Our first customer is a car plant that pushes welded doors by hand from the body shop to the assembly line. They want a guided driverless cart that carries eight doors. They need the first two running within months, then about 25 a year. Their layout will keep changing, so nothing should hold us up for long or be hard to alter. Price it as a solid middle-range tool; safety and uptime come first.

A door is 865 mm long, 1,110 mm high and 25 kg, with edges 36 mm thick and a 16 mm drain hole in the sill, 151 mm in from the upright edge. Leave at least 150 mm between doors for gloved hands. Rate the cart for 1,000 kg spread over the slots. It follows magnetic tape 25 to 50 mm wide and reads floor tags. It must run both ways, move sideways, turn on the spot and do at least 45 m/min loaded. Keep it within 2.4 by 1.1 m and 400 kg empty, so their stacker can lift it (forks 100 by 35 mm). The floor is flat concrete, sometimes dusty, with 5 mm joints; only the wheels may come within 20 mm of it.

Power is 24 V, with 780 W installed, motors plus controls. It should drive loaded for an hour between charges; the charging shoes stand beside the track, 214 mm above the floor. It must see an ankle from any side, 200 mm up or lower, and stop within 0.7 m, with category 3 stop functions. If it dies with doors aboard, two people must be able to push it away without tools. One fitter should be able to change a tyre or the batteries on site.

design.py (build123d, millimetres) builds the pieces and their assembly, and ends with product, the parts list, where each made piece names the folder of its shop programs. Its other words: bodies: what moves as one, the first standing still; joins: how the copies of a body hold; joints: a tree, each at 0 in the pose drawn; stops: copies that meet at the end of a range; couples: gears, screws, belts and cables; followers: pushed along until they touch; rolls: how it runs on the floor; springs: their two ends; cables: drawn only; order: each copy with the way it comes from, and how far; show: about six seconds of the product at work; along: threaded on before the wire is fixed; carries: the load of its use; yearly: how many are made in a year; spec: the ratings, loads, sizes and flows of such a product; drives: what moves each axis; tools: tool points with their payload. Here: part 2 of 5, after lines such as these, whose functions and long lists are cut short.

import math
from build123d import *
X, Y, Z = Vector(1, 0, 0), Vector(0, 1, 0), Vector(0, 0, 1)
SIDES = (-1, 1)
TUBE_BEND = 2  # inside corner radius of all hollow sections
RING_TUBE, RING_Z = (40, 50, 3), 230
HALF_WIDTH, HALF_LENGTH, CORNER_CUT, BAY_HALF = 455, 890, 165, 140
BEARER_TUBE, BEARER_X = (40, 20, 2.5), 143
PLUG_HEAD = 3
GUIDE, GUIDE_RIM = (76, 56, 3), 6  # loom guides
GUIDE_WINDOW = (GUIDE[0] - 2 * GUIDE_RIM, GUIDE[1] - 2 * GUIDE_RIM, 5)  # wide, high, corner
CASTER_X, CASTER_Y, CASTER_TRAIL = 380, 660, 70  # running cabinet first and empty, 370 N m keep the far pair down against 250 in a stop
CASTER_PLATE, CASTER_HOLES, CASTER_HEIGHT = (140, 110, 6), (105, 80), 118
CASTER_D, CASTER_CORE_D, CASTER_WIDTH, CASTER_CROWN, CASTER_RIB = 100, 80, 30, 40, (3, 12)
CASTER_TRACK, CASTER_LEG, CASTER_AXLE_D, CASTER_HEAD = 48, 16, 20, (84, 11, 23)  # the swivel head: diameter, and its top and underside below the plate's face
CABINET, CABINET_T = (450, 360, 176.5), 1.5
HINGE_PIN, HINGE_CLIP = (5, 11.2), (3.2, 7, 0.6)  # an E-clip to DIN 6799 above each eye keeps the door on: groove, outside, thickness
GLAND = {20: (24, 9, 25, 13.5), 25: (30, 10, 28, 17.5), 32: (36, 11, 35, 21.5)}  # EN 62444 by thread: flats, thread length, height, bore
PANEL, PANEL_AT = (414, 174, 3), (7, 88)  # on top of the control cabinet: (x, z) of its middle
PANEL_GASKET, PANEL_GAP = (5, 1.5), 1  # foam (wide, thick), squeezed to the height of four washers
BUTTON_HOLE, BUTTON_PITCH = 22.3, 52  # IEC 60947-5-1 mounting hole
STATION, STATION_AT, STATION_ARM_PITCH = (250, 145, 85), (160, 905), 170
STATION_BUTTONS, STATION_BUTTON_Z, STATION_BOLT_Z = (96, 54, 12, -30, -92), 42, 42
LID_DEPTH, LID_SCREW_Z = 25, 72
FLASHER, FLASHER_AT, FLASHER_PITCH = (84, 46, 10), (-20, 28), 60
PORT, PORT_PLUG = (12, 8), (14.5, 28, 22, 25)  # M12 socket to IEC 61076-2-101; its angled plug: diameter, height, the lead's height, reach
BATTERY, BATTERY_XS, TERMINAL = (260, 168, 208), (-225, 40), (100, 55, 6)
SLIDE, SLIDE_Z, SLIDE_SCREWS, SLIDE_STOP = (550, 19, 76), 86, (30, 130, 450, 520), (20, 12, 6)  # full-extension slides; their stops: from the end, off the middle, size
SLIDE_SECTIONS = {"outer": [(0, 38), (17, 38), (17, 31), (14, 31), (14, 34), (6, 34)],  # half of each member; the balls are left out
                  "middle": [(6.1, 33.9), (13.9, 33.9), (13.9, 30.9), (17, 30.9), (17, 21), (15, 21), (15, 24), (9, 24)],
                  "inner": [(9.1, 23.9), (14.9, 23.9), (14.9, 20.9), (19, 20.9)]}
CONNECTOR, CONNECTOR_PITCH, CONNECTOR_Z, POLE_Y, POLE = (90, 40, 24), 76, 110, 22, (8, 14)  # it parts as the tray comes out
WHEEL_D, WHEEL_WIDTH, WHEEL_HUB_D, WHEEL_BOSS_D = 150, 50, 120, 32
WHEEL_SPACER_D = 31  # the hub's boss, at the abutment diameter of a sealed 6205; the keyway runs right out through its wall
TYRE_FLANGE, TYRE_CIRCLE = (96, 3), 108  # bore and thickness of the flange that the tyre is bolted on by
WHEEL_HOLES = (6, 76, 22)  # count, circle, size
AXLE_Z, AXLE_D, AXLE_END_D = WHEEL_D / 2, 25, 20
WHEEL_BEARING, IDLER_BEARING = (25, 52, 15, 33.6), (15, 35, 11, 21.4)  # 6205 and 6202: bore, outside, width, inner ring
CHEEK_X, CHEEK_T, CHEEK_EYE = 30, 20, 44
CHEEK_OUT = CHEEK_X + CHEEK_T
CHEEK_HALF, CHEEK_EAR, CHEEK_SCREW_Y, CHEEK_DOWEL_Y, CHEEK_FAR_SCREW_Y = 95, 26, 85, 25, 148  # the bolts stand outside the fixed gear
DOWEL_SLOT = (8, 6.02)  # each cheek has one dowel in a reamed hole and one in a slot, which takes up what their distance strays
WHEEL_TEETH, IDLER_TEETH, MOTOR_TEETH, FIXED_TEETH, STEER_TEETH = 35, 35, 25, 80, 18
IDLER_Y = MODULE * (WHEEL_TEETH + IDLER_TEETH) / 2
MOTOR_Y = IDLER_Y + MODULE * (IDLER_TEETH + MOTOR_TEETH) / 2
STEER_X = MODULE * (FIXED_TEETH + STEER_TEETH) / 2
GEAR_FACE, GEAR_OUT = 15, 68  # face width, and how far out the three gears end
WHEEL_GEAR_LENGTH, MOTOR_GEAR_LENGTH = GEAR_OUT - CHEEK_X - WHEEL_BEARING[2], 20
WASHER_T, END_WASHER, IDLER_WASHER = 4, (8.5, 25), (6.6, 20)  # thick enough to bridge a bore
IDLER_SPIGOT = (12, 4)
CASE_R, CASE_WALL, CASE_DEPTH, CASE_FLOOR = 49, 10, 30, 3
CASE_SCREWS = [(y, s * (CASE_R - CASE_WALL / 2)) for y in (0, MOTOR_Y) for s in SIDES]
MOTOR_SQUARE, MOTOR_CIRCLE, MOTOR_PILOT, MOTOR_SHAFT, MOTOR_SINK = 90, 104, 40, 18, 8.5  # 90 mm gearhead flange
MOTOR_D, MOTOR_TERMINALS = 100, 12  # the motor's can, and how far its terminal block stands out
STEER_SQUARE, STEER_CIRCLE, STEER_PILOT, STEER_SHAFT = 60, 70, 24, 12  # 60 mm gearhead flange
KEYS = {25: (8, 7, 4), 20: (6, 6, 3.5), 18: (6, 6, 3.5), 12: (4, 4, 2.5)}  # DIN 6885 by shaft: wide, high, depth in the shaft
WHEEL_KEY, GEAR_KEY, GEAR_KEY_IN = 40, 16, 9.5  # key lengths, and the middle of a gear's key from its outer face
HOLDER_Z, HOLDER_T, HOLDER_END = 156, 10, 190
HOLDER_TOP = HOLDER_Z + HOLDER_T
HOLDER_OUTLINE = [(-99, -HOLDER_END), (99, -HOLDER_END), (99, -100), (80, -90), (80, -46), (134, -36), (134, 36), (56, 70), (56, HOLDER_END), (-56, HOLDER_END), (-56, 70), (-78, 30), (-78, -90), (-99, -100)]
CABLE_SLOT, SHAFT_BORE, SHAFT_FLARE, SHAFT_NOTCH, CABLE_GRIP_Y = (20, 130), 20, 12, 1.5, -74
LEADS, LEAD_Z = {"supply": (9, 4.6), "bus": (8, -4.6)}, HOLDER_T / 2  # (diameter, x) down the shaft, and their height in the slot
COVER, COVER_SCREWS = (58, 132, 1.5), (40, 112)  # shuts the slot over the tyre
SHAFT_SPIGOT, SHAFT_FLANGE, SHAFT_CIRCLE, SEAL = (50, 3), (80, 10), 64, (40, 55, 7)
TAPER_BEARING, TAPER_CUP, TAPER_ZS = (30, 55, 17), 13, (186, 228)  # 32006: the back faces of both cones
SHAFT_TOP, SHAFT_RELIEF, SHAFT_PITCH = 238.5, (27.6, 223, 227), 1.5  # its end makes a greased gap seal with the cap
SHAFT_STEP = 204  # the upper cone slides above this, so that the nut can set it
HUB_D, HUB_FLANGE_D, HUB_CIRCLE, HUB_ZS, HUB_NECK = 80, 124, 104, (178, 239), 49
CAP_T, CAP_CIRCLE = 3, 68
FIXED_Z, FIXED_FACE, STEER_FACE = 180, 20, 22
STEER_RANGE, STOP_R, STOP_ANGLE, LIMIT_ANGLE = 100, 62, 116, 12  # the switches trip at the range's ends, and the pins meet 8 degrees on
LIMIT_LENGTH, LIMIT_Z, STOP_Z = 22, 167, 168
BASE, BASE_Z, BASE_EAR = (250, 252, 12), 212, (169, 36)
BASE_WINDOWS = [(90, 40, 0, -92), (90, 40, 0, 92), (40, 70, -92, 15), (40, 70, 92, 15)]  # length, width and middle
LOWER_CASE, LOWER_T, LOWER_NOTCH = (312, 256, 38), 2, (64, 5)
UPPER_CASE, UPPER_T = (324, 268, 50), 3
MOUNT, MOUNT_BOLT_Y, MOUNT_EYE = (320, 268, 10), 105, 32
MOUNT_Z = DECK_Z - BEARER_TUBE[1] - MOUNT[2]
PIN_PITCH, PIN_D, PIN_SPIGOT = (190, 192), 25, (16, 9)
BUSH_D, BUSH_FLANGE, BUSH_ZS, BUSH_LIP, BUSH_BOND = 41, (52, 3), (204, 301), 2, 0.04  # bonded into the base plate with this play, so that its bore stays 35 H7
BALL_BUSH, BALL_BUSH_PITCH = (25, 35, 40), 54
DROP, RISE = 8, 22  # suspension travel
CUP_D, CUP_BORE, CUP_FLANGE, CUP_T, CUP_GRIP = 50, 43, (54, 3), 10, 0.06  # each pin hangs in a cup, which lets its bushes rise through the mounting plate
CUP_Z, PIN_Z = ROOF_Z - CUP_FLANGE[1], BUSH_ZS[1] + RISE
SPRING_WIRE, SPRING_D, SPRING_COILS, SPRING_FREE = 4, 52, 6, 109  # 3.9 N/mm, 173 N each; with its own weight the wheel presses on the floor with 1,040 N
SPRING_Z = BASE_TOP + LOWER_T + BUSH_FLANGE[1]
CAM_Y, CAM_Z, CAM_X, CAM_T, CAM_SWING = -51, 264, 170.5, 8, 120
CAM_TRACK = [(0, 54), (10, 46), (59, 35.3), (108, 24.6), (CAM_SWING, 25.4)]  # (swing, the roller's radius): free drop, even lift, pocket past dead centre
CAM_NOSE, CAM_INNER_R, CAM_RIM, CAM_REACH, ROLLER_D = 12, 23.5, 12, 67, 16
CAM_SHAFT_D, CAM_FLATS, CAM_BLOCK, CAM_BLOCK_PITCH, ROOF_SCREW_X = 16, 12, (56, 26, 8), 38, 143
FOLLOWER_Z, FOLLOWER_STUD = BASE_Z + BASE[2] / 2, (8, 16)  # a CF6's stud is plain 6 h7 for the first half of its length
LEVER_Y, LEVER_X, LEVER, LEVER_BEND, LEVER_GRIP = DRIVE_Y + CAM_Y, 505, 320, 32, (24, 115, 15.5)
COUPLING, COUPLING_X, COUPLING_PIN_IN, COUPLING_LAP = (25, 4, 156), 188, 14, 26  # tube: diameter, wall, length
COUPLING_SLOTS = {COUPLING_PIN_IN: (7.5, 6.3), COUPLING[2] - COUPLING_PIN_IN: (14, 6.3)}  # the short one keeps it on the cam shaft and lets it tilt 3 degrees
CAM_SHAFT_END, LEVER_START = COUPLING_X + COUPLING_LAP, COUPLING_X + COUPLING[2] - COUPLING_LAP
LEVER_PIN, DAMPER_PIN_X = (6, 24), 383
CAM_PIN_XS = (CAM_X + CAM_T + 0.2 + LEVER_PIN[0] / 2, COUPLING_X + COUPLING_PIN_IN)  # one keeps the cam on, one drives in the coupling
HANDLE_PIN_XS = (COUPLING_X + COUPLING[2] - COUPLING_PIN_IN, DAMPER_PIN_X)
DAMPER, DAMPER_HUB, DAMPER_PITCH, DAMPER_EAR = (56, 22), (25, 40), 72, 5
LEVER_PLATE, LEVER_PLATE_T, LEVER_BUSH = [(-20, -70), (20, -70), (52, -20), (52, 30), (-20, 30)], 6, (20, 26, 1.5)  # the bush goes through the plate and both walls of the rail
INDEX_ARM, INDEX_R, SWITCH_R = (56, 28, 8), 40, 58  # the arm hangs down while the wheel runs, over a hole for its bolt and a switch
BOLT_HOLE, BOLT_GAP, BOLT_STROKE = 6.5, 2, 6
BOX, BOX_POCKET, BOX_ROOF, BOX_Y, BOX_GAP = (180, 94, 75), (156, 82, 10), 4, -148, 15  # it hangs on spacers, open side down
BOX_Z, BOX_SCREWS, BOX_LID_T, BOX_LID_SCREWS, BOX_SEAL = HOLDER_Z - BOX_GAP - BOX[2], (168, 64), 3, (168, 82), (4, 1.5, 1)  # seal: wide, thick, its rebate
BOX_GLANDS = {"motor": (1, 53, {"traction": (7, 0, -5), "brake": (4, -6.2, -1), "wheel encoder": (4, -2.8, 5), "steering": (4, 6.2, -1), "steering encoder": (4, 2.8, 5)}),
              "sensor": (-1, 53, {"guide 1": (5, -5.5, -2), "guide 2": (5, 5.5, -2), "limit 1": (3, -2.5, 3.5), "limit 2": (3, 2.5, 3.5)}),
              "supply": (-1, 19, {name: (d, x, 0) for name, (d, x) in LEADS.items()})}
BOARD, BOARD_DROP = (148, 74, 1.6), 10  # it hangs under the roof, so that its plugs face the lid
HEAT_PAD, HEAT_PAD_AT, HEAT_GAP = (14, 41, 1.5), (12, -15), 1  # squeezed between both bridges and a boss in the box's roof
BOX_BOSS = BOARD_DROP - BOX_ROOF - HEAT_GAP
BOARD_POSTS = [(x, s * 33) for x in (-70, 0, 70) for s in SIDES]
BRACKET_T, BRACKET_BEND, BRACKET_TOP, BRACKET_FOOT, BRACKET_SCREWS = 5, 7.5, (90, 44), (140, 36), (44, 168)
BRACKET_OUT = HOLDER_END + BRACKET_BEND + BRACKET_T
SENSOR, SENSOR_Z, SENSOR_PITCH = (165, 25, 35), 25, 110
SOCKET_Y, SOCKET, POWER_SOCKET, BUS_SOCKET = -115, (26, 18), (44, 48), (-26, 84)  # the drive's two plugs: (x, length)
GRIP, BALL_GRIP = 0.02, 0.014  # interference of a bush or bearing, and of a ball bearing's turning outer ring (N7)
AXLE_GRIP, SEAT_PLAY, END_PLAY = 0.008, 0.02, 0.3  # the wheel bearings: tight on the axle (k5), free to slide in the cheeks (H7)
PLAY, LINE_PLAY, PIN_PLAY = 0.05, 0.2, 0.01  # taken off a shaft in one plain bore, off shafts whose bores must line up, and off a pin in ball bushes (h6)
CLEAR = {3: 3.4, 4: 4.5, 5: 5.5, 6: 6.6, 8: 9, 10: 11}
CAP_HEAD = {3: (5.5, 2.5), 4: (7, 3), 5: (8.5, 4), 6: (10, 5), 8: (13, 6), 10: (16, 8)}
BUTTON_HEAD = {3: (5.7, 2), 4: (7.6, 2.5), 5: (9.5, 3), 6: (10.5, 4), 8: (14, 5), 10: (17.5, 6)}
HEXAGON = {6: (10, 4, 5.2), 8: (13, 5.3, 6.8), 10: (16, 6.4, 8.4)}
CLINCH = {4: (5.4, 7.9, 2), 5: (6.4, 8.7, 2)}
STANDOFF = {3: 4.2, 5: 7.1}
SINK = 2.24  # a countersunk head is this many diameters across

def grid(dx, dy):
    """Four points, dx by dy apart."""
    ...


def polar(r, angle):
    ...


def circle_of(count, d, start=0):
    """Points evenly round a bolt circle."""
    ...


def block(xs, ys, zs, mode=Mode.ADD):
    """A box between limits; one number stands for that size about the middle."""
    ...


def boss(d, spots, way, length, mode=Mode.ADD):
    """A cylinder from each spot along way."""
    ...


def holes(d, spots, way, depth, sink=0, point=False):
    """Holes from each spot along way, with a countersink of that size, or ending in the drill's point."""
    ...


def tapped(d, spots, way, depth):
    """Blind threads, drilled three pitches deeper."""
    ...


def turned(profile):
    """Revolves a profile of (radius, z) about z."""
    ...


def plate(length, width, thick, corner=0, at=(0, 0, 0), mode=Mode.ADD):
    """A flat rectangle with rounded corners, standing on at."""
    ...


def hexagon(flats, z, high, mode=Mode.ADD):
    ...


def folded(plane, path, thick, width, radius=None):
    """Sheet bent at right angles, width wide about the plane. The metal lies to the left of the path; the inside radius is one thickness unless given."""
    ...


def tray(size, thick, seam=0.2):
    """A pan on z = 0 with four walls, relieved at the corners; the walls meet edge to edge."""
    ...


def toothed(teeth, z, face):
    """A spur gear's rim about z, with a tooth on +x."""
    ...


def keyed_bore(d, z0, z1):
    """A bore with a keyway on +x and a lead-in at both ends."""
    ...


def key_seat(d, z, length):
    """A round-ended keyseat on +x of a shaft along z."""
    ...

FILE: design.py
def make_rear_station():
    """The face toward the deck on z = 0, y up."""
    a, b = STATION[0] / 2, STATION[1] / 2
    with BuildPart() as p:
        tray(STATION, CABINET_T)
        holes(BUTTON_HOLE, [(x, b, STATION_BUTTON_Z) for x in STATION_BUTTONS], -Y, CABINET_T)
        holes(CLEAR[8], [(s * STATION_ARM_PITCH / 2, -b, STATION_BOLT_Z) for s in SIDES], Y, CABINET_T)
        holes(20.5, [(0, -b, STATION_BOLT_Z)], Y, CABINET_T)
        for s in SIDES:
            holes(CLINCH[4][0], [(s * a, 0, LID_SCREW_Z)], X * -s, CABINET_T)
            block((s * a, s * (a - CABINET_T)), STATION[1], (STATION[2] - CABINET_T, STATION[2]), Mode.SUBTRACT)  # room for the lid's bends
        holes(CLEAR[4], [(FLASHER_AT[0] + s * FLASHER_PITCH / 2, FLASHER_AT[1]) for s in SIDES], Z, CABINET_T)
        holes(10, [FLASHER_AT], Z, CABINET_T)
    return p.part


def make_station_lid():
    a = STATION[0] / 2 + CABINET_T
    with BuildPart() as p:
        folded(Plane.XZ, [(-a, LID_DEPTH), (-a, 0), (a, 0), (a, LID_DEPTH)], CABINET_T, STATION[1])
        for s in SIDES:
            holes(CLEAR[4], [(s * a, 0, STATION[2] + CABINET_T - LID_SCREW_Z)], X * -s, CABINET_T)
    return p.part


# ======================================================================== Drive unit: wheel and gear train

TYRE_SCREWS, HUB_FACE = circle_of(6, TYRE_CIRCLE), TYRE_FLANGE[1] - WHEEL_WIDTH / 2


def make_wheel_hub():  # the tyre slides on from the plain cheek's side and is bolted to the face
    count, circle, d = WHEEL_HOLES
    half, seat = WHEEL_WIDTH / 2, (WHEEL_HUB_D - PLAY) / 2
    with BuildPart() as p:
        turned([(0, HUB_FACE), (seat - 1, HUB_FACE), (seat, HUB_FACE + 1), (seat, half), (WHEEL_SPACER_D / 2, half), (WHEEL_SPACER_D / 2, CHEEK_X), (0, CHEEK_X)])
        keyed_bore(AXLE_D, HUB_FACE, CHEEK_X)
        holes(d, [(x, y, half) for x, y in circle_of(count, circle, 30)], -Z, half - HUB_FACE)
        tapped(5, [(x, y, HUB_FACE) for x, y in TYRE_SCREWS], Z, 11)
    return p.part


def make_axle():
    r, end, collar = (AXLE_D + AXLE_GRIP) / 2, AXLE_END_D / 2 - 0.005, WHEEL_BOSS_D / 2
    back, step, tip = -CHEEK_X - WHEEL_BEARING[2] - 1, CHEEK_X + WHEEL_BEARING[2] - 0.5, GEAR_OUT - 0.5
    with BuildPart() as p:
        turned([(0, back), (r - 1, back), (r, back + 1), (r, -CHEEK_X), (collar, -CHEEK_X), (collar, HUB_FACE), (r, HUB_FACE), (r, step - 1), (r - 1, step),
                (end, step), (end, tip - 1), (end - 1, tip), (0, tip)])
        key_seat(AXLE_D, 0, WHEEL_KEY)
        key_seat(AXLE_END_D, GEAR_OUT - GEAR_KEY_IN, GEAR_KEY)
        tapped(8, [(0, 0, tip)], -Z, 17)
    return p.part


def make_wheel_gear():
    with BuildPart() as p:
        toothed(WHEEL_TEETH, -GEAR_FACE, GEAR_FACE)
        boss(WHEEL_BOSS_D, [(0, 0, 0)], -Z, WHEEL_GEAR_LENGTH)
        keyed_bore(AXLE_END_D, -WHEEL_GEAR_LENGTH, 0)
    return p.part


def make_motor_pinion():
    with BuildPart() as p:
        toothed(MOTOR_TEETH, -GEAR_FACE, GEAR_FACE)
        boss(WHEEL_BOSS_D, [(0, 0, 0)], -Z, MOTOR_GEAR_LENGTH)
        keyed_bore(MOTOR_SHAFT, -MOTOR_GEAR_LENGTH, 0)
    return p.part


def make_idler_gear():
    bore, outside, width, _ = IDLER_BEARING
    with BuildPart() as p:
        toothed(IDLER_TEETH, -GEAR_FACE, GEAR_FACE)
        holes(outside - BALL_GRIP, [(0, 0, 0)], -Z, width, sink=outside + 1)
        holes(2 * bore, [(0, 0, 0)], -Z, GEAR_FACE)
    return p.part


def make_idler_pin():
    spigot, r, collar = IDLER_SPIGOT[0] / 2 - 0.01, IDLER_BEARING[0] / 2 + 0.003, 10
    seat, tip, foot = GEAR_OUT - CHEEK_OUT - IDLER_BEARING[2], GEAR_OUT - CHEEK_OUT - 0.5, 0.5 - IDLER_SPIGOT[1]
    with BuildPart() as p:
        turned([(0, foot), (spigot - 0.5, foot), (spigot, foot + 0.5), (spigot, 0), (collar, 0), (collar, seat), (r, seat), (r, tip - 0.5), (r - 0.5, tip), (0, tip)])
        holes(CLEAR[6], [(0, 0, foot)], Z, tip - foot)
    return p.part


def make_end_washer():
    with BuildPart() as p:
        boss(END_WASHER[1], [(0, 0)], Z, WASHER_T)
        holes(END_WASHER[0], [(0, 0)], Z, WASHER_T)
    return p.part


def make_idler_washer():
    with BuildPart() as p:
        boss(IDLER_WASHER[1], [(0, 0)], Z, WASHER_T)
        holes(IDLER_WASHER[0], [(0, 0)], Z, WASHER_T)
    return p.part


def cheek(outline, screws, end_play=0):
    """A bearing plate about the axle, its inner face on z = 0 and y up."""
    top = HOLDER_Z - AXLE_Z
    with BuildSketch() as face:
        Polygon(*outline, align=None)
        fillet(face.vertices().filter_by(lambda v: v.Y < top - 1), 10)
    extrude(face.sketch, CHEEK_T, dir=Z)
    holes(WHEEL_BEARING[1] + SEAT_PLAY, [(0, 0, 0)], Z, WHEEL_BEARING[2] + end_play, sink=WHEEL_BEARING[1] + 1)
    holes(CHEEK_EYE, [(0, 0, 0)], Z, CHEEK_T)
    tapped(8, [(x, top, CHEEK_T / 2) for x in screws], -Y, 18)
    holes(6, [(s * CHEEK_DOWEL_Y, top, CHEEK_T / 2) for s in SIDES], -Y, 13, point=True)


def make_plain_cheek():
    top = HOLDER_Z - AXLE_Z
    with BuildPart() as p:
        cheek([(-CHEEK_HALF, top), (-CHEEK_HALF, top - CHEEK_EAR), (-28, -40), (28, -40), (CHEEK_HALF, top - CHEEK_EAR), (CHEEK_HALF, top)], (-CHEEK_SCREW_Y, CHEEK_SCREW_Y), END_PLAY)
    return p.part


def make_motor_cheek():  # the motor lies toward -x
    top, low, far = HOLDER_Z - AXLE_Z, -CASE_R, -MOTOR_Y - CASE_R - 2  # flush with the gear case below, for floor clearance
    bolts = [(x - MOTOR_Y, y, CHEEK_T) for x, y in circle_of(4, MOTOR_CIRCLE, 45)]
    with BuildPart() as p:
        cheek([(far, top), (far, low), (32, low), (CHEEK_HALF, top - CHEEK_EAR), (CHEEK_HALF, top)], (-CHEEK_FAR_SCREW_Y, -CHEEK_SCREW_Y, CHEEK_SCREW_Y))
        holes(MOTOR_PILOT, [(-MOTOR_Y, 0, 0)], Z, CHEEK_T, sink=MOTOR_PILOT + 1)
        holes(CLEAR[8], bolts, -Z, CHEEK_T)
        holes(14, bolts, -Z, MOTOR_SINK)
        holes(6, [(-IDLER_Y, 0, CHEEK_T)], -Z, CHEEK_T)
        holes(IDLER_SPIGOT[0], [(-IDLER_Y, 0, CHEEK_T)], -Z, IDLER_SPIGOT[1])
        tapped(5, [(-x, y, CHEEK_T) for x, y in CASE_SCREWS], -Z, 12)
    return p.part


def make_gear_case():
    with BuildPart() as p:
        for r, high, mode in ((CASE_R, CASE_DEPTH, Mode.ADD), (CASE_R - CASE_WALL, CASE_DEPTH - CASE_FLOOR, Mode.SUBTRACT)):
            with BuildSketch():
                with Locations((MOTOR_Y / 2, 0)):
                    SlotCenterToCenter(MOTOR_Y, 2 * r)
            extrude(amount=high, mode=mode)
        holes(CLEAR[5], CASE_SCREWS, Z, CASE_DEPTH)
    return p.part


# ======================================================================== Drive unit: steering

CHEEK_SCREWS = [*grid(2 * CHEEK_X + CHEEK_T, 2 * CHEEK_SCREW_Y), (-CHEEK_X - CHEEK_T / 2, CHEEK_FAR_SCREW_Y)]
CHEEK_DOWELS = grid(2 * CHEEK_X + CHEEK_T, 2 * CHEEK_DOWEL_Y)
DOWEL_HOLES, DOWEL_SLOTS = CHEEK_DOWELS[::2], CHEEK_DOWELS[1::2]
STEER_SCREWS = [(STEER_X + x, y) for x, y in circle_of(4, STEER_CIRCLE, 45)]
BOX_POSTS = [(x, BOX_Y + y) for x, y in grid(*BOX_SCREWS)]
LIMITS = [polar(STOP_R, 180 + s * LIMIT_ANGLE) for s in SIDES]
STOPS = [polar(STOP_R, 180 + s * STOP_ANGLE) for s in SIDES]
SHAFT_BOLTS, HUB_BOLTS, CAP_SCREWS = circle_of(4, SHAFT_CIRCLE, 45), circle_of(6, HUB_CIRCLE, 30), circle_of(3, CAP_CIRCLE)


def make_holder_plate():
    with BuildPart() as p:
        with BuildSketch() as outline:
            Polygon(*HOLDER_OUTLINE, align=None)
            fillet(outline.vertices(), 8)
            Circle(SHAFT_SPIGOT[0] / 2, mode=Mode.SUBTRACT)
            with Locations((0, -CABLE_SLOT[1] / 2)):
                SlotOverall(CABLE_SLOT[1], CABLE_SLOT[0], rotation=90, mode=Mode.SUBTRACT)
            with Locations(*DOWEL_SLOTS):
                SlotOverall(*DOWEL_SLOT, rotation=90, mode=Mode.SUBTRACT)
        extrude(amount=HOLDER_T)
        holes(CLEAR[8], SHAFT_BOLTS, Z, HOLDER_T, sink=SINK * 8)
        holes(CLEAR[8], CHEEK_SCREWS, Z, HOLDER_T)
        holes(6, DOWEL_HOLES, Z, HOLDER_T)
        holes(STEER_PILOT, [(STEER_X, 0)], Z, HOLDER_T)
        holes(CLEAR[5], STEER_SCREWS, Z, HOLDER_T)
        holes(8, [(-STOP_R, 0), *LIMITS], Z, HOLDER_T)  # the stop pin, and M8 x 1 for the limit switches
        holes(CLEAR[5], BOX_POSTS, Z, HOLDER_T)
        holes(4, grid(*COVER_SCREWS), Z, HOLDER_T)
        holes(6, grid(BRACKET_SCREWS[0], 2 * BRACKET_SCREWS[1]), Z, HOLDER_T)
    return p.part


def make_slot_cover():
    with BuildPart() as p:
        plate(*COVER, 4)
        holes(CLEAR[4], grid(*COVER_SCREWS), Z, COVER[2])
    return p.part


def make_steering_shaft():  # the flange's underside on z = 0
    spigot, flange, land, seat, bore = SHAFT_SPIGOT[0] / 2 - 0.01, SHAFT_FLANGE[0] / 2, SEAL[0] / 2, TAPER_BEARING[0] / 2, SHAFT_BORE / 2
    foot, shoulder, step, top = -SHAFT_SPIGOT[1], TAPER_ZS[0] - HOLDER_TOP, SHAFT_STEP - HOLDER_TOP, SHAFT_TOP - HOLDER_TOP
    neck, low, high = SHAFT_RELIEF[0] / 2, SHAFT_RELIEF[1] - HOLDER_TOP, SHAFT_RELIEF[2] - HOLDER_TOP
    with BuildPart() as p:
        turned([(bore + SHAFT_FLARE, foot), (spigot - 0.5, foot), (spigot, foot + 0.5), (spigot, 0), (flange, 0), (flange, SHAFT_FLANGE[1]), (land, SHAFT_FLANGE[1]), (land, shoulder - 1), (land - 0.5, shoulder),
                (seat + GRIP / 2, shoulder), (seat + GRIP / 2, step), (seat - 0.005, step), (seat - 0.005, low), (neck, low), (neck, high), (seat, high), (seat, top - 1), (seat - 1, top),
                (bore + 1, top), (bore, top - 1), (bore, 1 + SHAFT_FLARE), (bore + SHAFT_FLARE, 1)])
        block(CABLE_SLOT[0], (-flange, 0), (foot, SHAFT_NOTCH), Mode.SUBTRACT)
        holes(8, SHAFT_BOLTS, Z, SHAFT_FLANGE[1])
    return p.part


def make_steering_hub():  # the flange's underside on z = 0
    r, flange, seat, neck = HUB_D / 2 - 0.01, HUB_FLANGE_D / 2, TAPER_BEARING[1] / 2 - GRIP, HUB_NECK / 2
    low, high, thick, first, second = (z - FIXED_Z - FIXED_FACE for z in (*HUB_ZS, BASE_Z, TAPER_ZS[0] + TAPER_BEARING[2], TAPER_ZS[1] - TAPER_BEARING[2]))
    with BuildPart() as p:
        turned([(seat + 1, low), (r - 1, low), (r, low + 1), (r, 0), (flange, 0), (flange, thick), (r, thick), (r, high - 1), (r - 1, high), (seat + 1, high), (seat, high - 1),
                (seat, second), (neck, second), (neck, first), (seat, first), (seat, low + 1)])
        holes(CLEAR[8], HUB_BOLTS, Z, thick)
        tapped(4, [(x, y, high) for x, y in CAP_SCREWS], -Z, 9)
    return p.part


def make_hub_cap():
    with BuildPart() as p:
        boss(HUB_D, [(0, 0)], Z, CAP_T)
        holes(SHAFT_BORE + 4, [(0, 0)], Z, CAP_T)
        holes(CLEAR[4], CAP_SCREWS, Z, CAP_T)
    return p.part


def make_fixed_gear():
    with BuildPart() as p:
        toothed(FIXED_TEETH, 0, FIXED_FACE)
        holes(HUB_D, [(0, 0, FIXED_FACE)], -Z, FIXED_FACE, sink=HUB_D + 2)
        holes(8, HUB_BOLTS + STOPS, Z, FIXED_FACE)
    return p.part


def make_steering_pinion():
    with BuildPart() as p:
        toothed(STEER_TEETH, -STEER_FACE, STEER_FACE)
        keyed_bore(STEER_SHAFT, -STEER_FACE, 0)
    return p.part


def boss_bays():
    """Three bays (length, width, x, y) that are milled on down to the box's roof, and leave the boss for the heat pad between them."""
    (length, width, _), (x, y) = BOX_POCKET, HEAT_PAD_AT
    left, right, tip = x - HEAT_PAD[0] / 2, x + HEAT_PAD[0] / 2, -y - HEAT_PAD[1] / 2
    return [(left + length / 2, width, (left - length / 2) / 2, 0), (length / 2 - right, width, (right + length / 2) / 2, 0), (length, tip + width / 2, 0, (tip - width / 2) / 2)]


def make_control_box():  # its rim on z = 0
    (length, width, corner), (rim, _, rebate), deep = BOX_POCKET, BOX_SEAL, BOX[2] - BOX_ROOF - BOX_BOSS
    with BuildPart() as p:
        plate(*BOX, 4)
        plate(length, width, deep, corner, mode=Mode.SUBTRACT)
        for long, wide, x, y in boss_bays():
            plate(long, wide, BOX_BOSS, corner, (x, y, deep), Mode.SUBTRACT)
        plate(length + 2 * rim, width + 2 * rim, rebate, corner + rim, mode=Mode.SUBTRACT)
        holes(STANDOFF[3], [(x, y, BOX[2]) for x, y in BOARD_POSTS], -Z, BOX_ROOF)
        tapped(5, [(x, y, BOX[2]) for x, y in grid(*BOX_SCREWS)], -Z, 12)
        tapped(4, grid(*BOX_LID_SCREWS), Z, 9)
        for s, high, _ in BOX_GLANDS.values():
            holes(25, [(s * BOX[0] / 2, 0, high)], X * -s, (BOX[0] - length) / 2)  # M25 x 1.5
    return p.part


def make_box_lid():
    with BuildPart() as p:
        plate(*BOX[:2], BOX_LID_T, 4)
        holes(CLEAR[4], grid(*BOX_LID_SCREWS), Z, BOX_LID_T)
    return p.part


def make_drive_board():
    with BuildPart() as p:
        plate(*BOARD)
        holes(3.2, BOARD_POSTS, Z, BOARD[2])
    return p.part


def make_sensor_bracket():
    out, top = BRACKET_OUT, HOLDER_TOP + BRACKET_T
    with BuildPart() as p:
        folded(Plane.YZ, [(out, SENSOR_Z + 2), (out, top), (out - BRACKET_TOP[1], top)], BRACKET_T, BRACKET_TOP[0], BRACKET_BEND)
        block(BRACKET_FOOT[0], (out - BRACKET_T, out), (SENSOR_Z + 2, SENSOR_Z + BRACKET_FOOT[1]))
        holes(CLEAR[6], [(s * BRACKET_SCREWS[0] / 2, BRACKET_SCREWS[1], top) for s in SIDES], -Z, BRACKET_T)
        holes(CLEAR[4], [(s * SENSOR_PITCH / 2, out, SENSOR_Z + SENSOR[2] / 2) for s in SIDES], -Y, BRACKET_T)
    return p.part


# ======================================================================== Drive unit: suspension and lift

PINS, MOUNT_BOLTS = grid(*PIN_PITCH), grid(2 * BEARER_X, 2 * MOUNT_BOLT_Y)
ROOF_SCREWS = [(s * ROOF_SCREW_X, CAM_Y) for s in SIDES]
SOCKET_SCREWS = [(x + s * (length / 2 - 6), SOCKET_Y - 6) for x, length in (POWER_SOCKET, BUS_SOCKET) for s in SIDES]


def make_mounting_plate():
    with BuildPart() as p:
        plate(*MOUNT, 8)
        holes(MOUNT_EYE, [(0, 0)], Z, MOUNT[2])
        holes(CUP_D, PINS, Z, MOUNT[2])
        holes(10, MOUNT_BOLTS, Z, MOUNT[2])
        holes(6, ROOF_SCREWS, Z, MOUNT[2])
        holes(4, SOCKET_SCREWS, Z, MOUNT[2])
    return p.part


def make_upper_case():  # roof on z = 0, walls toward +z
    down = MOUNT_Z - CAM_Z
    with BuildPart() as p:
        tray(UPPER_CASE, UPPER_T)
        holes(MOUNT_EYE + 4, [(0, 0)], Z, UPPER_T)
        holes(CUP_D + 0.5, PINS, Z, UPPER_T)
        holes(13, MOUNT_BOLTS, Z, UPPER_T)
        holes(CLEAR[6], ROOF_SCREWS, Z, UPPER_T)  # they carry the cams' pull into the plate
        for s in SIDES:
            for d, ys in ((CAM_SHAFT_D + 1, [0]), (CLINCH[5][0], [-CAM_BLOCK_PITCH / 2, CAM_BLOCK_PITCH / 2])):
                holes(d, [(s * UPPER_CASE[0] / 2, CAM_Y + y, down) for y in ys], X * -s, UPPER_T)
    return p.part


def make_lower_case():
    with BuildPart() as p:
        tray(LOWER_CASE, LOWER_T)
        holes(HUB_D + 1, [(0, 0)], Z, LOWER_T)
        holes(CLEAR[8], HUB_BOLTS, Z, LOWER_T)
        holes(BUSH_D + 1, PINS, Z, LOWER_T)
        for s in SIDES:
            block((s * LOWER_CASE[0] / 2, s * (LOWER_CASE[0] / 2 - LOWER_NOTCH[1])), (CAM_Y - LOWER_NOTCH[0] / 2, CAM_Y + LOWER_NOTCH[0] / 2), (0, LOWER_CASE[2]), Mode.SUBTRACT)
    return p.part


def make_base_plate():
    with BuildPart() as p:
        plate(*BASE, 25)
        plate(2 * BASE_EAR[0], BASE_EAR[1], BASE[2], 4, (0, CAM_Y, 0))
        for long, wide, x, y in BASE_WINDOWS:
            plate(long, wide, BASE[2], 12, (x, y, 0), Mode.SUBTRACT)
        holes(HUB_D + 0.4, [(0, 0)], Z, BASE[2])
        holes(CLEAR[8], HUB_BOLTS, Z, BASE[2])
        holes(BUSH_D, PINS, Z, BASE[2])
        for s in SIDES:
            tapped(6, [(s * BASE_EAR[0], CAM_Y, BASE[2] / 2)], X * -s, FOLLOWER_STUD[1] + 2)  # reamed 6 H7 where the stud is plain
    return p.part


def make_pin_cup():  # pressed up into the mounting plate; its flange, on z = 0, seats the spring
    r, bore, eye, (flange, thick) = CUP_D / 2, CUP_BORE / 2, PIN_SPIGOT[0] / 2, (CUP_FLANGE[0] / 2, CUP_FLANGE[1])
    seat, step, ceiling, top = r + CUP_GRIP / 2, MOUNT_Z + MOUNT[2] + 1 - CUP_Z, PIN_Z - CUP_Z, PIN_Z + CUP_T - CUP_Z
    with BuildPart() as p:
        turned([(bore + 0.5, 0), (flange, 0), (flange, thick), (seat, thick), (seat, step), (r - 0.25, step + 1), (r - 0.25, top - 1), (r - 1.25, top),
                (eye, top), (eye, ceiling + 0.5), (eye + 0.5, ceiling), (bore, ceiling), (bore, 0.5)])
    return p.part


def make_guide_pin():  # its shoulder on z = 0
    r, spigot, top, foot = (PIN_D - PIN_PLAY) / 2, PIN_SPIGOT[0] / 2 - 0.01, PIN_SPIGOT[1], BUSH_ZS[0] - DROP - PIN_Z
    with BuildPart() as p:
        turned([(0, foot), (r - 1, foot), (r, foot + 1), (r, 0), (spigot, 0), (spigot, top - 0.5), (spigot - 0.5, top), (0, top)])
        tapped(10, [(0, 0, top)], -Z, 23)
        tapped(8, [(0, 0, foot)], Z, 17)
    return p.part


def make_guide_bush():  # holds two ball bushes, the lower one on its lip; the base plate's underside on z = 0
    bore, r, flange, lip = BALL_BUSH[1] / 2, (BUSH_D - BUSH_BOND) / 2, BUSH_FLANGE[0] / 2, PIN_D / 2 + 0.5
    foot, top, under, over = BUSH_ZS[0] - BASE_Z, BUSH_ZS[1] - BASE_Z, BASE[2] + LOWER_T, SPRING_Z - BASE_Z
    with BuildPart() as p:
        turned([(lip, foot), (r - 1, foot), (r, foot + 1), (r, under), (flange, under), (flange, over), (r, over), (r, top - 0.5), (r - 0.5, top),
                (bore + 0.5, top), (bore, top - 0.5), (bore, foot + BUSH_LIP), (lip, foot + BUSH_LIP)])
    return p.part


def make_spring():
    with BuildPart() as p:
        boss(SPRING_D, [(0, 0)], Z, CUP_Z - SPRING_Z)
        holes(SPRING_D - 2 * SPRING_WIRE, [(0, 0)], Z, CUP_Z - SPRING_Z)
    return p.part


def make_cam_plate():
    """As it hangs in the running position. The window's outer edge lifts the roller, and its pocket keeps it up."""
    start, low, middle, nose, pocket = (polar(r, 270 - swing) for swing, r in CAM_TRACK)
    with BuildSketch() as path:
        with BuildLine():
            Polyline(low, start, (0, 0), pocket, nose)
            ThreePointArc(low, middle, nose)
        make_face()
    with BuildPart() as p:
        with BuildSketch():
            add(path.sketch)
            offset(amount=ROLLER_D / 2 + CAM_RIM)
            Circle(CAM_REACH, mode=Mode.INTERSECT)
        extrude(amount=CAM_T)
        with BuildSketch() as window:
            add(path.sketch)
            Circle(CAM_INNER_R, mode=Mode.SUBTRACT)
            fillet([window.vertices().sort_by_distance(corner)[0] for corner in (low, nose)], CAM_NOSE)
            offset(amount=ROLLER_D / 2 + PLAY)
        extrude(amount=CAM_T, mode=Mode.SUBTRACT)
        with BuildSketch():
            Circle(CAM_SHAFT_D / 2)
            Rectangle(2 * CAM_SHAFT_D, CAM_FLATS + LINE_PLAY, mode=Mode.INTERSECT)
        extrude(amount=CAM_T, mode=Mode.SUBTRACT)
    return p.part


def cross_holes(xs, start):
    """Upright holes for the lever's pins, in a piece whose origin lies start out from the cart's middle."""
    holes(LEVER_PIN[0], [(x - start, 0, -LEVER_PIN[1]) for x in xs], Z, 2 * LEVER_PIN[1])


def make_cam_shaft():  # the long end takes the coupling
    short = 0.5 - CAM_X - CAM_T
    with BuildPart() as p:
        boss(CAM_SHAFT_D - LINE_PLAY, [(short, 0, 0)], X, CAM_SHAFT_END - short)
        for xs in ((short, -CAM_X), (CAM_X, CAM_SHAFT_END)):
            for side in SIDES:
                block(xs, CAM_SHAFT_D, (side * CAM_FLATS / 2, side * CAM_SHAFT_D), Mode.SUBTRACT)
        tapped(6, [(short, 0, 0)], X, 15)
        cross_holes(CAM_PIN_XS, 0)
    return p.part


def make_cam_bearing():
    length, wide, thick = CAM_BLOCK
    with BuildPart() as p:
        block(length, wide, thick)
        holes(CAM_SHAFT_D, [(0, 0, thick / 2)], -Z, thick, sink=CAM_SHAFT_D + 1)
        holes(CLEAR[5], [(s * CAM_BLOCK_PITCH / 2, 0, thick / 2) for s in SIDES], -Z, thick, sink=SINK * 5)
    return p.part


def make_coupling():  # with both pins out it slides back along the lever, and the drive is free
    d, wall, length = COUPLING
    with BuildPart() as p:
        boss(d, [(0, 0)], X, length)
        holes(d - 2 * wall, [(0, 0)], X, length)
        with BuildSketch():
            for x, slot in COUPLING_SLOTS.items():
                with Locations((x, 0)):
                    SlotOverall(*slot)
        extrude(amount=d, both=True, mode=Mode.SUBTRACT)
    return p.part


def make_lift_handle():  # a crank of round bar
    out = LEVER_X - LEVER_START
    with BuildPart() as p:
        with BuildLine():
            FilletPolyline((0, 0), (out, 0), (out, LEVER), radius=LEVER_BEND)
        with BuildSketch(Plane.YZ):
            Circle(CAM_SHAFT_D / 2)
        sweep()
        chamfer(p.faces().filter_by(GeomType.PLANE).edges(), 1)
        cross_holes(HANDLE_PIN_XS, LEVER_START)
    return p.part


def make_index_arm():
    length, wide, thick = INDEX_ARM
    with BuildPart() as p:
        with BuildSketch():
            with Locations((0, -length / 2)):
                SlotCenterToCenter(length, wide, rotation=90)
        extrude(amount=thick)
        holes(CAM_SHAFT_D + LINE_PLAY, [(0, 0)], Z, thick)
        holes(12, [(0, -INDEX_R)], Z, thick)  # M12 x 1.5 for the positioning bolt
    return p.part


def make_lever_plate():  # x toward the cart's middle; the bolt has a hole for the wheel down and one for the wheel up
    with BuildPart() as p:
        with BuildSketch() as outline:
            Polygon(*LEVER_PLATE, align=None)
            fillet(outline.vertices(), 8)
        extrude(amount=LEVER_PLATE_T)
        holes(LEVER_BUSH[0], [(0, 0)], Z, LEVER_PLATE_T)
        holes(BOLT_HOLE, [polar(INDEX_R, 270 + swing) for swing in (0, CAM_SWING)], Z, LEVER_PLATE_T)
        holes(8, [(0, -SWITCH_R)], Z, LEVER_PLATE_T)  # M8 x 1 for the switch
    return p.part


def make_lever_bush():  # it carries the lever by itself; the lever plate's face on z = 0
    (outside, flange, thick), foot = LEVER_BUSH, -LEVER_PLATE_T - RING_TUBE[0]
    r, bore = outside / 2 + GRIP, CAM_SHAFT_D / 2 + PLAY + GRIP
    with BuildPart() as p:
        turned([(bore, foot), (r - 0.3, foot), (r, foot + 0.5), (r, 0), (flange / 2, 0), (flange / 2, thick), (bore + 0.5, thick), (bore, thick - 0.5)])
    return p.part

# ======================================================================== Standard parts


def shank(d, length, start=0):
    turned([(0, -length), (d / 2 - 0.5, -length), (d / 2, 0.5 - length), (d / 2, start), (0, start)])


def make_cap_screw(d, length):  # ISO 4762
    head, key = CAP_HEAD[d]
    with BuildPart() as p:
        shank(d, length)
        turned([(0, 0), (head / 2, 0), (head / 2, 0.9 * d), (head / 2 - 0.1 * d, d), (0, d)])
        hexagon(key, 0.45 * d, d, Mode.SUBTRACT)
    return p.part


def make_button_screw(d, length):  # ISO 7380
    head, key = BUTTON_HEAD[d]
    with BuildPart() as p:
        shank(d, length)
        turned([(0, 0), (head / 2, 0), (head / 2, 0.12 * d), (0.42 * head, 0.33 * d), (0.62 * key, 0.55 * d), (0, 0.55 * d)])
        hexagon(key, 0.2 * d, d, Mode.SUBTRACT)
    return p.part


def make_sunk_screw(d, length):  # ISO 10642
    deep = (SINK - 1) * d / 2
    with BuildPart() as p:
        shank(d, length)
        turned([(0, -deep), (d / 2, -deep), (SINK * d / 2, 0), (0, 0)])
        hexagon(BUTTON_HEAD[d][1], -0.44 * d, d, Mode.SUBTRACT)
    return p.part


def make_bolt(d, length):  # ISO 4017
    with BuildPart() as p:
        shank(d, length)
        hexagon(HEXAGON[d][0], 0, HEXAGON[d][1])
    return p.part


def make_lock_nut(d):  # ISO 7040
    flats, _, high = HEXAGON[d]
    with BuildPart() as p:
        hexagon(flats, 0, high)
        boss(0.93 * flats, [(0, 0, high)], Z, 0.3 * d)
        holes(d, [(0, 0)], Z, 2 * d)
    return p.part


def make_thin_nut(d, flats, high):
    with BuildPart() as p:
        hexagon(flats, 0, high)
        holes(d, [(0, 0)], Z, high)
    return p.part


def make_ring(bore, outside, high):
    """Washers, standoffs and shaft seals."""
    with BuildPart() as p:
        boss(outside, [(0, 0)], Z, high)
        holes(bore, [(0, 0)], Z, high)
    return p.part


def make_clinch_nut(d):
    neck, body, high = CLINCH[d]
    with BuildPart() as p:
        turned([(d / 2, -0.9), (neck / 2, -0.9), (neck / 2, 0), (body / 2, 0), (body / 2, high), (d / 2, high)])
    return p.part


def make_dowel(d, length):  # ISO 2338
    with BuildPart() as p:
        boss(d, [(0, 0)], Z, length)
        chamfer(p.edges().filter_by(GeomType.CIRCLE), 0.1 * d)
    return p.part


def make_grooved_pin(d, length):
    return make_dowel(d + 4 * GRIP, length)


def make_rod(d, length):
    with BuildPart() as p:
        shank(d, length)
    return p.part


def make_key(d, length):  # DIN 6885 A, as it lies on +x of a shaft along z
    with BuildPart() as p:
        with BuildSketch(Plane((d / 2 - KEYS[d][2], 0, 0), x_dir=Z, z_dir=X)):
            SlotOverall(length, KEYS[d][0])
        extrude(amount=KEYS[d][1])
    return p.part


def make_inner_ring(bearing):
    return make_ring(bearing[0], bearing[3], bearing[2])


def make_outer_ring(bearing):  # it takes in the balls and both seals
    return make_ring(bearing[3] + 0.6, bearing[1], bearing[2])


def make_taper_cone():  # its back face on z = 0
    with BuildPart() as p:
        turned([(TAPER_BEARING[0] / 2, 0), (20, 0), (20, 1), (25, TAPER_BEARING[2] - TAPER_CUP), (21.5, TAPER_BEARING[2]), (TAPER_BEARING[0] / 2, TAPER_BEARING[2])])
    return p.part


def make_taper_cup():
    low, high = TAPER_BEARING[2] - TAPER_CUP, TAPER_BEARING[2]
    with BuildPart() as p:
        turned([(25.02, low), (TAPER_BEARING[1] / 2, low), (TAPER_BEARING[1] / 2, high), (21.52, high)])
    return p.part


def make_shaft_nut():  # KM6, M30 x 1.5
    with BuildPart() as p:
        turned([(15, 0), (19, 0), (22.5, 1.5), (22.5, 7), (15, 7)])
        with PolarLocations(22.5, 4):
            Box(4, 5, 20, mode=Mode.SUBTRACT)
    return p.part


def make_tube_plug(section):
    wide, high, wall = section
    with BuildPart() as p:
        plate(wide, high, PLUG_HEAD, wall + TUBE_BEND)
        plate(wide - 2 * wall, high - 2 * wall, 12, TUBE_BEND, (0, 0, -12))
        plate(wide - 2 * wall - 4, high - 2 * wall - 4, 12, 1, (0, 0, -12), Mode.SUBTRACT)
    return p.part


def make_gland(size, ways=()):
    """Ways are the (diameter, x, y) of the holes in a slit insert; without them it takes one cable."""
    flats, deep, high, bore = GLAND[size]
    body = flats / 2 - 0.5
    with BuildPart() as p:
        turned([(0, -deep), (size / 2, -deep), (size / 2, 0), (body, 0), (body, high - 5), (body - 2.5, high), (0, high)])
        hexagon(flats, 0, 4)
        hexagon(flats, 8, high - 15)
        for d, x, y in ways or [(bore, 0, 0)]:
            holes(d, [(x, y, -deep)], Z, deep + high)
    return p.part


def make_e_clip():  # DIN 6799, its mouth toward +x
    groove, outside, thick = HINGE_CLIP
    with BuildPart() as p:
        boss(outside, [(0, 0)], Z, thick)
        holes(groove, [(0, 0)], Z, thick)
        block((0, outside), 0.9 * groove, (0, thick), Mode.SUBTRACT)
    return p.part


def make_grommet(hole, wall):
    """A snap bush with its flange on z = 0."""
    with BuildPart() as p:
        turned([(hole / 2 - 2, -wall - 3), (hole / 2 - 0.5, -wall - 3), (hole / 2 + 0.5, -wall), (hole / 2, -wall), (hole / 2, 0), (hole / 2 + 2, 0), (hole / 2 + 2, 1.5), (hole / 2 - 2, 1.5)])
    return p.part


# ======================================================================== Bought units


def make_caster_plate():  # its top on z = 0; the swivel's balls are left out
    (d, top, _), thick = CASTER_HEAD, CASTER_PLATE[2]
    with BuildPart() as p:
        plate(*CASTER_PLATE, 10, (0, 0, -thick))
        holes(CLEAR[10], grid(*CASTER_HOLES), -Z, thick)
        turned([(0, -thick), (d / 2, -thick), (d / 2, -top), (12, -top), (12, -top - 5), (20, -top - 5), (20, -top - 9), (0, -top - 9)])
    return p.part


def make_caster_fork():  # one leg between the wheels
    (d, top, under), axle, end = CASTER_HEAD, (CASTER_TRAIL, CASTER_D / 2 - CASTER_HEIGHT), CASTER_TRACK - CASTER_LEG / 2
    with BuildPart() as p:
        boss(d, [(0, 0, -top)], -Z, under - top)
        with BuildSketch(Plane.YZ):
            Polygon((-30, -under), (-30, -under - 8), (axle[0] - 9, axle[1] - 15), (axle[0] + 14, axle[1] + 11), (d / 2 - 2, -under), align=None)
            with Locations(axle):
                Circle(18)
        extrude(amount=CASTER_LEG / 2, both=True)
        holes(24 + 2 * PLAY, [(0, 0, -top)], -Z, 5)
        holes(40 + 2 * PLAY, [(0, 0, PLAY - top - 5)], -Z, 4 + 2 * PLAY)
        boss(CASTER_AXLE_D, [(-end, *axle)], X, 2 * end)
        for s in SIDES:
            boss(28, [(s * end, *axle)], X * s, 3)
    return p.part


def make_caster_core():
    half, r, hub = CASTER_WIDTH / 2, CASTER_CORE_D / 2, (CASTER_TRACK - CASTER_LEG) / 2 - 2 * PLAY
    side = [(CASTER_AXLE_D / 2 + PLAY, hub), (24, hub), (26, 7), (r - 7, 7), (r - 5, half), (r, half), (r, CASTER_RIB[1] / 2), (r + CASTER_RIB[0], CASTER_RIB[1] / 2)]
    with BuildPart() as p:
        turned([*side, *[(x, -z) for x, z in side[::-1]]])
    return p.part


def make_caster_tread():  # crowned, so that it pivots on a small patch
    half, bore, r = CASTER_WIDTH / 2, CASTER_CORE_D / 2, CASTER_D / 2
    edge = r - CASTER_CROWN + math.sqrt(CASTER_CROWN ** 2 - half ** 2)
    with BuildPart() as p:
        with BuildSketch(Plane.XZ):
            with BuildLine():
                Polyline((edge, half), (bore, half), (bore, -half), (edge, -half))
                ThreePointArc((edge, -half), (r, 0), (edge, half))
            make_face()
        revolve(axis=Axis.Z)
        holes(CASTER_CORE_D + 2 * CASTER_RIB[0], [(0, 0, -CASTER_RIB[1] / 2)], Z, CASTER_RIB[1])
    return p.part


def make_tyre():
    half, r, bore, flange = WHEEL_WIDTH / 2, WHEEL_D / 2, WHEEL_HUB_D / 2, TYRE_FLANGE[0] / 2
    with BuildPart() as p:
        turned([(flange, -half), (r - 3, -half), (r, 4 - half), (r, half - 4), (r - 3, half), (bore, half), (bore, HUB_FACE), (flange, HUB_FACE)])
        holes(CLEAR[5], [(x, y, -half) for x, y in TYRE_SCREWS], Z, TYRE_FLANGE[1])
    return p.part


def gearmotor(square, head, stages, pilot, circle, screw, shaft):
    """Flange on z = 0, the body toward -z: gearhead, then stages of (diameter, length)."""
    plate(square, square, head, square / 12, (0, 0, -head))
    z = -head
    for d, length in stages:
        turned([(0, z), (d / 2, z), (d / 2, z - length + 1.5), (d / 2 - 1.5, z - length), (0, z - length)])
        z -= length
    boss(pilot - 0.02, [(0, 0)], Z, 4)
    holes(shaft + 4 + PLAY, [(0, 0, 4)], -Z, 30)
    holes(shaft + 8 + PLAY, [(0, 0, -16)], -Z, 10)
    holes(screw, circle_of(4, circle, 45), -Z, 2 * screw + 3)


def output_shaft(d, shoulder, length, screw):
    end = shoulder + length - 0.5
    turned([(0, -26), (d / 2 + 4, -26), (d / 2 + 4, -16), (d / 2 + 2, -16), (d / 2 + 2, shoulder), (d / 2, shoulder), (d / 2, end - 0.5), (d / 2 - 0.5, end), (0, end)])
    key_seat(d, shoulder + length - GEAR_KEY_IN, GEAR_KEY)
    holes(screw, [(0, 0, end)], -Z, 2 * screw + 1)


def make_traction_motor():  # gearhead, motor, brake and encoder
    with BuildPart() as p:
        gearmotor(MOTOR_SQUARE, 55, [(MOTOR_D, 108), (76, 34), (50, 17)], MOTOR_PILOT, MOTOR_CIRCLE, 8, MOTOR_SHAFT)
        block((-MOTOR_D / 2 - MOTOR_TERMINALS, 4 - MOTOR_D / 2), 30, (-160, -120))
    return p.part


def make_traction_output():
    with BuildPart() as p:
        output_shaft(MOTOR_SHAFT, GEAR_OUT - MOTOR_GEAR_LENGTH - CHEEK_X, MOTOR_GEAR_LENGTH, 8)
    return p.part


def make_steering_motor():  # gearhead, motor and encoder
    with BuildPart() as p:
        gearmotor(STEER_SQUARE, 48, [(58, 66), (44, 14)], STEER_PILOT, STEER_CIRCLE, 5, STEER_SHAFT)
    return p.part


def make_steering_output():
    with BuildPart() as p:
        output_shaft(STEER_SHAFT, FIXED_Z + FIXED_FACE - STEER_FACE - HOLDER_Z, STEER_FACE, 5)
    return p.part


def make_cam_follower():  # CF6
    with BuildPart() as p:
        shank(6, FOLLOWER_STUD[1])
        turned([(0, 0), (5.5, 0), (5.5, 0.5), (ROLLER_D / 2, 0.5), (ROLLER_D / 2, 11.5), (0, 11.5)])
        hexagon(3, 8, 4, Mode.SUBTRACT)
    return p.part


def make_plunger_body():
    with BuildPart() as p:
        boss(12, [(0, 0)], -Z, 9)
        hexagon(14, 0, 6)
        holes(6, [(0, 0, 6)], -Z, 15)
        holes(9, [(0, 0, -8)], Z, 4 + BOLT_STROKE)
    return p.part


def make_plunger_pin():
    tip, r = 1 - INDEX_ARM[2] - BOLT_GAP - BOLT_STROKE, 3 - PLAY / 2
    with BuildPart() as p:
        turned([(0, tip), (r - 0.5, tip), (r, tip + 0.5), (r, -8), (4.4, -8), (4.4, -4), (r, -4), (r, 6), (7, 6), (7, 14), (12, 18), (12, 22), (9, 24), (0, 24)])
    return p.part


def make_lever_grip():  # its floor on z = 0
    r, length, bore = LEVER_GRIP[0] / 2, LEVER_GRIP[1], LEVER_GRIP[2] / 2
    with BuildPart() as p:
        turned([(0, 0), (bore, 0), (bore, -length), (r - 1, -length), (r, 3 - length), (r, 0), (r - 3, 4), (0, 4)])
    return p.part


def make_damper_case():
    d, high = DAMPER
    with BuildPart() as p:
        turned([(0, 0), (d / 2, 0), (d / 2, high - 2), (d / 2 - 2, high), (0, high)])
        plate(DAMPER_PITCH + 14, 20, DAMPER_EAR, 7)
        holes(DAMPER_HUB[0] + 2 * PLAY, [(0, 0)], Z, high)
        holes(d - 12, [(0, 0, 5)], Z, high - 10)
        holes(CLEAR[5], [(s * DAMPER_PITCH / 2, 0) for s in SIDES], Z, DAMPER_EAR)
    return p.part


def make_damper_rotor():
    with BuildPart() as p:
        boss(DAMPER_HUB[0], [(0, 0, END_PLAY)], Z, DAMPER_HUB[1] - END_PLAY)
        boss(DAMPER[0] - 13, [(0, 0, 5.5)], Z, DAMPER[1] - 11)
        holes(CAM_SHAFT_D + 2 * PLAY, [(0, 0)], Z, DAMPER_HUB[1])
        holes(LEVER_PIN[0], [(0, -LEVER_PIN[1], HALF_WIDTH - RING_TUBE[0] - DAMPER_PIN_X)], Y, 2 * LEVER_PIN[1])
    return p.part


def make_slide_member(member):
    """One of a telescopic slide's three members, along x from its front. Pegs on the outer and the inner one run in two slots of the middle one."""
    half, (end, aside, peg), stroke = SLIDE_SECTIONS[member], SLIDE_STOP, SLIDE[0] / 2
    web = (SLIDE_SECTIONS["outer"][-1][0], SLIDE_SECTIONS["inner"][0][0])
    with BuildPart() as p:
        with BuildSketch(Plane.YZ):
            Polygon(*half, *[(u, -v) for u, v in half[::-1]], align=None)
        extrude(amount=SLIDE[0], dir=X)
        if member == "middle":
            with BuildSketch(Plane.XZ):
                with Locations((end + stroke / 2, aside), (SLIDE[0] - end - stroke / 2, -aside)):
                    SlotCenterToCenter(stroke, peg + 2 * PLAY)
            extrude(amount=web[1], dir=Y, mode=Mode.SUBTRACT)
        elif member == "outer":
            boss(peg, [(end, web[0], aside)], Y, web[1] - web[0] - 0.3)
            holes(5, [(x, 0, 0) for x in SLIDE_SCREWS], Y, web[0])
        else:
            boss(peg, [(SLIDE[0] - end, web[1], -aside)], -Y, web[1] - web[0] - 0.3)
            holes(5, [(x, SLIDE[1], 0) for x in SLIDE_SCREWS], -Y, 8)
    return p.part


def make_battery_connector(plug):
    """The cradle's plug, with two pins, or the tray's socket for them, which shrouds the half that stays live."""
    poles = [(s * POLE_Y, 0, CONNECTOR[2]) for s in SIDES]
    with BuildPart() as p:
        add(make_screwed_block(CONNECTOR, CONNECTOR_PITCH, 4, 4))
        boss(POLE[0], poles, Z, POLE[1]) if plug else holes(POLE[0] + 2 * PLAY, poles, -Z, POLE[1], sink=POLE[0] + 4)
    return p.part


def make_port_plug():  # angled M12 plug; the distributor's face on z = 0, the lead toward +x
    d, high, lead, reach = PORT_PLUG
    with BuildPart() as p:
        boss(d, [(0, 0, 0.5)], Z, high - 0.5)
        boss(10, [(0, 0, lead)], X, reach)
        holes(PORT[0], [(0, 0)], Z, PORT[1] + 0.5)
    return p.part


def make_port_cap():
    with BuildPart() as p:
        boss(PORT_PLUG[0], [(0, 0, 0.5)], Z, PORT[1] + 2)
        holes(PORT[0], [(0, 0)], Z, PORT[1] + 0.5)
    return p.part


def make_box_seal():  # at its free thickness
    (length, width, corner), (rim, thick, _) = BOX_POCKET, BOX_SEAL
    with BuildPart() as p:
        plate(length + 2 * rim, width + 2 * rim, thick, corner + rim)
        plate(length, width, thick, corner, mode=Mode.SUBTRACT)
    return p.part


def make_limit_switch():  # M8 x 1, its face on z = 0
    with BuildPart() as p:
        boss(8, [(0, 0)], -Z, LIMIT_LENGTH)
    return p.part


def make_guide_sensor():
    with BuildPart() as p:
        plate(SENSOR[0], SENSOR[2], SENSOR[1], 3)
        holes(4, [(s * SENSOR_PITCH / 2, 0) for s in SIDES], Z, 10)
    return p.part


def make_guide_edging():  # keeps the cables off the loom guide's cut edge
    wide, high, corner = GUIDE_WINDOW
    with BuildPart() as p:
        plate(wide, high, GUIDE[2], corner)
        for z in (-1, GUIDE[2]):
            plate(wide + 3, high + 3, 1, corner + 1.5, (0, 0, z))
        plate(wide - 2, high - 2, GUIDE[2] + 2, corner - 1, (0, 0, -1), Mode.SUBTRACT)
    return p.part


def make_cable_grip():  # it slides into the holder's slot and takes the twist off the board's plugs
    with BuildPart() as p:
        block(CABLE_SLOT[0] + 0.4, 14, (0, HOLDER_T))
        for zs in ((-6, 0), (HOLDER_T, HOLDER_T + 1.5)):
            block(CABLE_SLOT[0] + 4, 14, zs)
        for d, x in LEADS.values():
            holes(d, [(x, -7, LEAD_Z)], Y, 14)
    return p.part


def make_heat_pad():  # at its free thickness
    with BuildPart() as p:
        plate(*HEAT_PAD)
    return p.part


def make_terminal_boot():  # over a battery's post and lug, with the cable leaving toward +x
    with BuildPart() as p:
        turned([(7.9, 0), (11, 0), (11, 12), (9, 14), (0, 14), (0, 11), (7.9, 11)])
        block((0, 12), 8.4, (0, 9.2), Mode.SUBTRACT)
    return p.part


def make_panel_gasket():  # at its free thickness
    wide, thick = PANEL_GASKET
    with BuildPart() as p:
        plate(PANEL[0] - 3, PANEL[1] - 5, thick, 5)
        plate(PANEL[0] - 3 - 2 * wide, PANEL[1] - 5 - 2 * wide, thick, 1, mode=Mode.SUBTRACT)
    return p.part


def make_socket(length):
    with BuildPart() as p:
        plate(length, SOCKET[0], SOCKET[1], 3)
        holes(CLEAR[4], [(s * (length / 2 - 6), -6) for s in SIDES], Z, SOCKET[1])
    return p.part


def make_battery():
    with BuildPart() as p:
        plate(*BATTERY, 8)
        boss(16, [(s * TERMINAL[0], TERMINAL[1], BATTERY[2]) for s in SIDES], Z, TERMINAL[2])
    return p.part
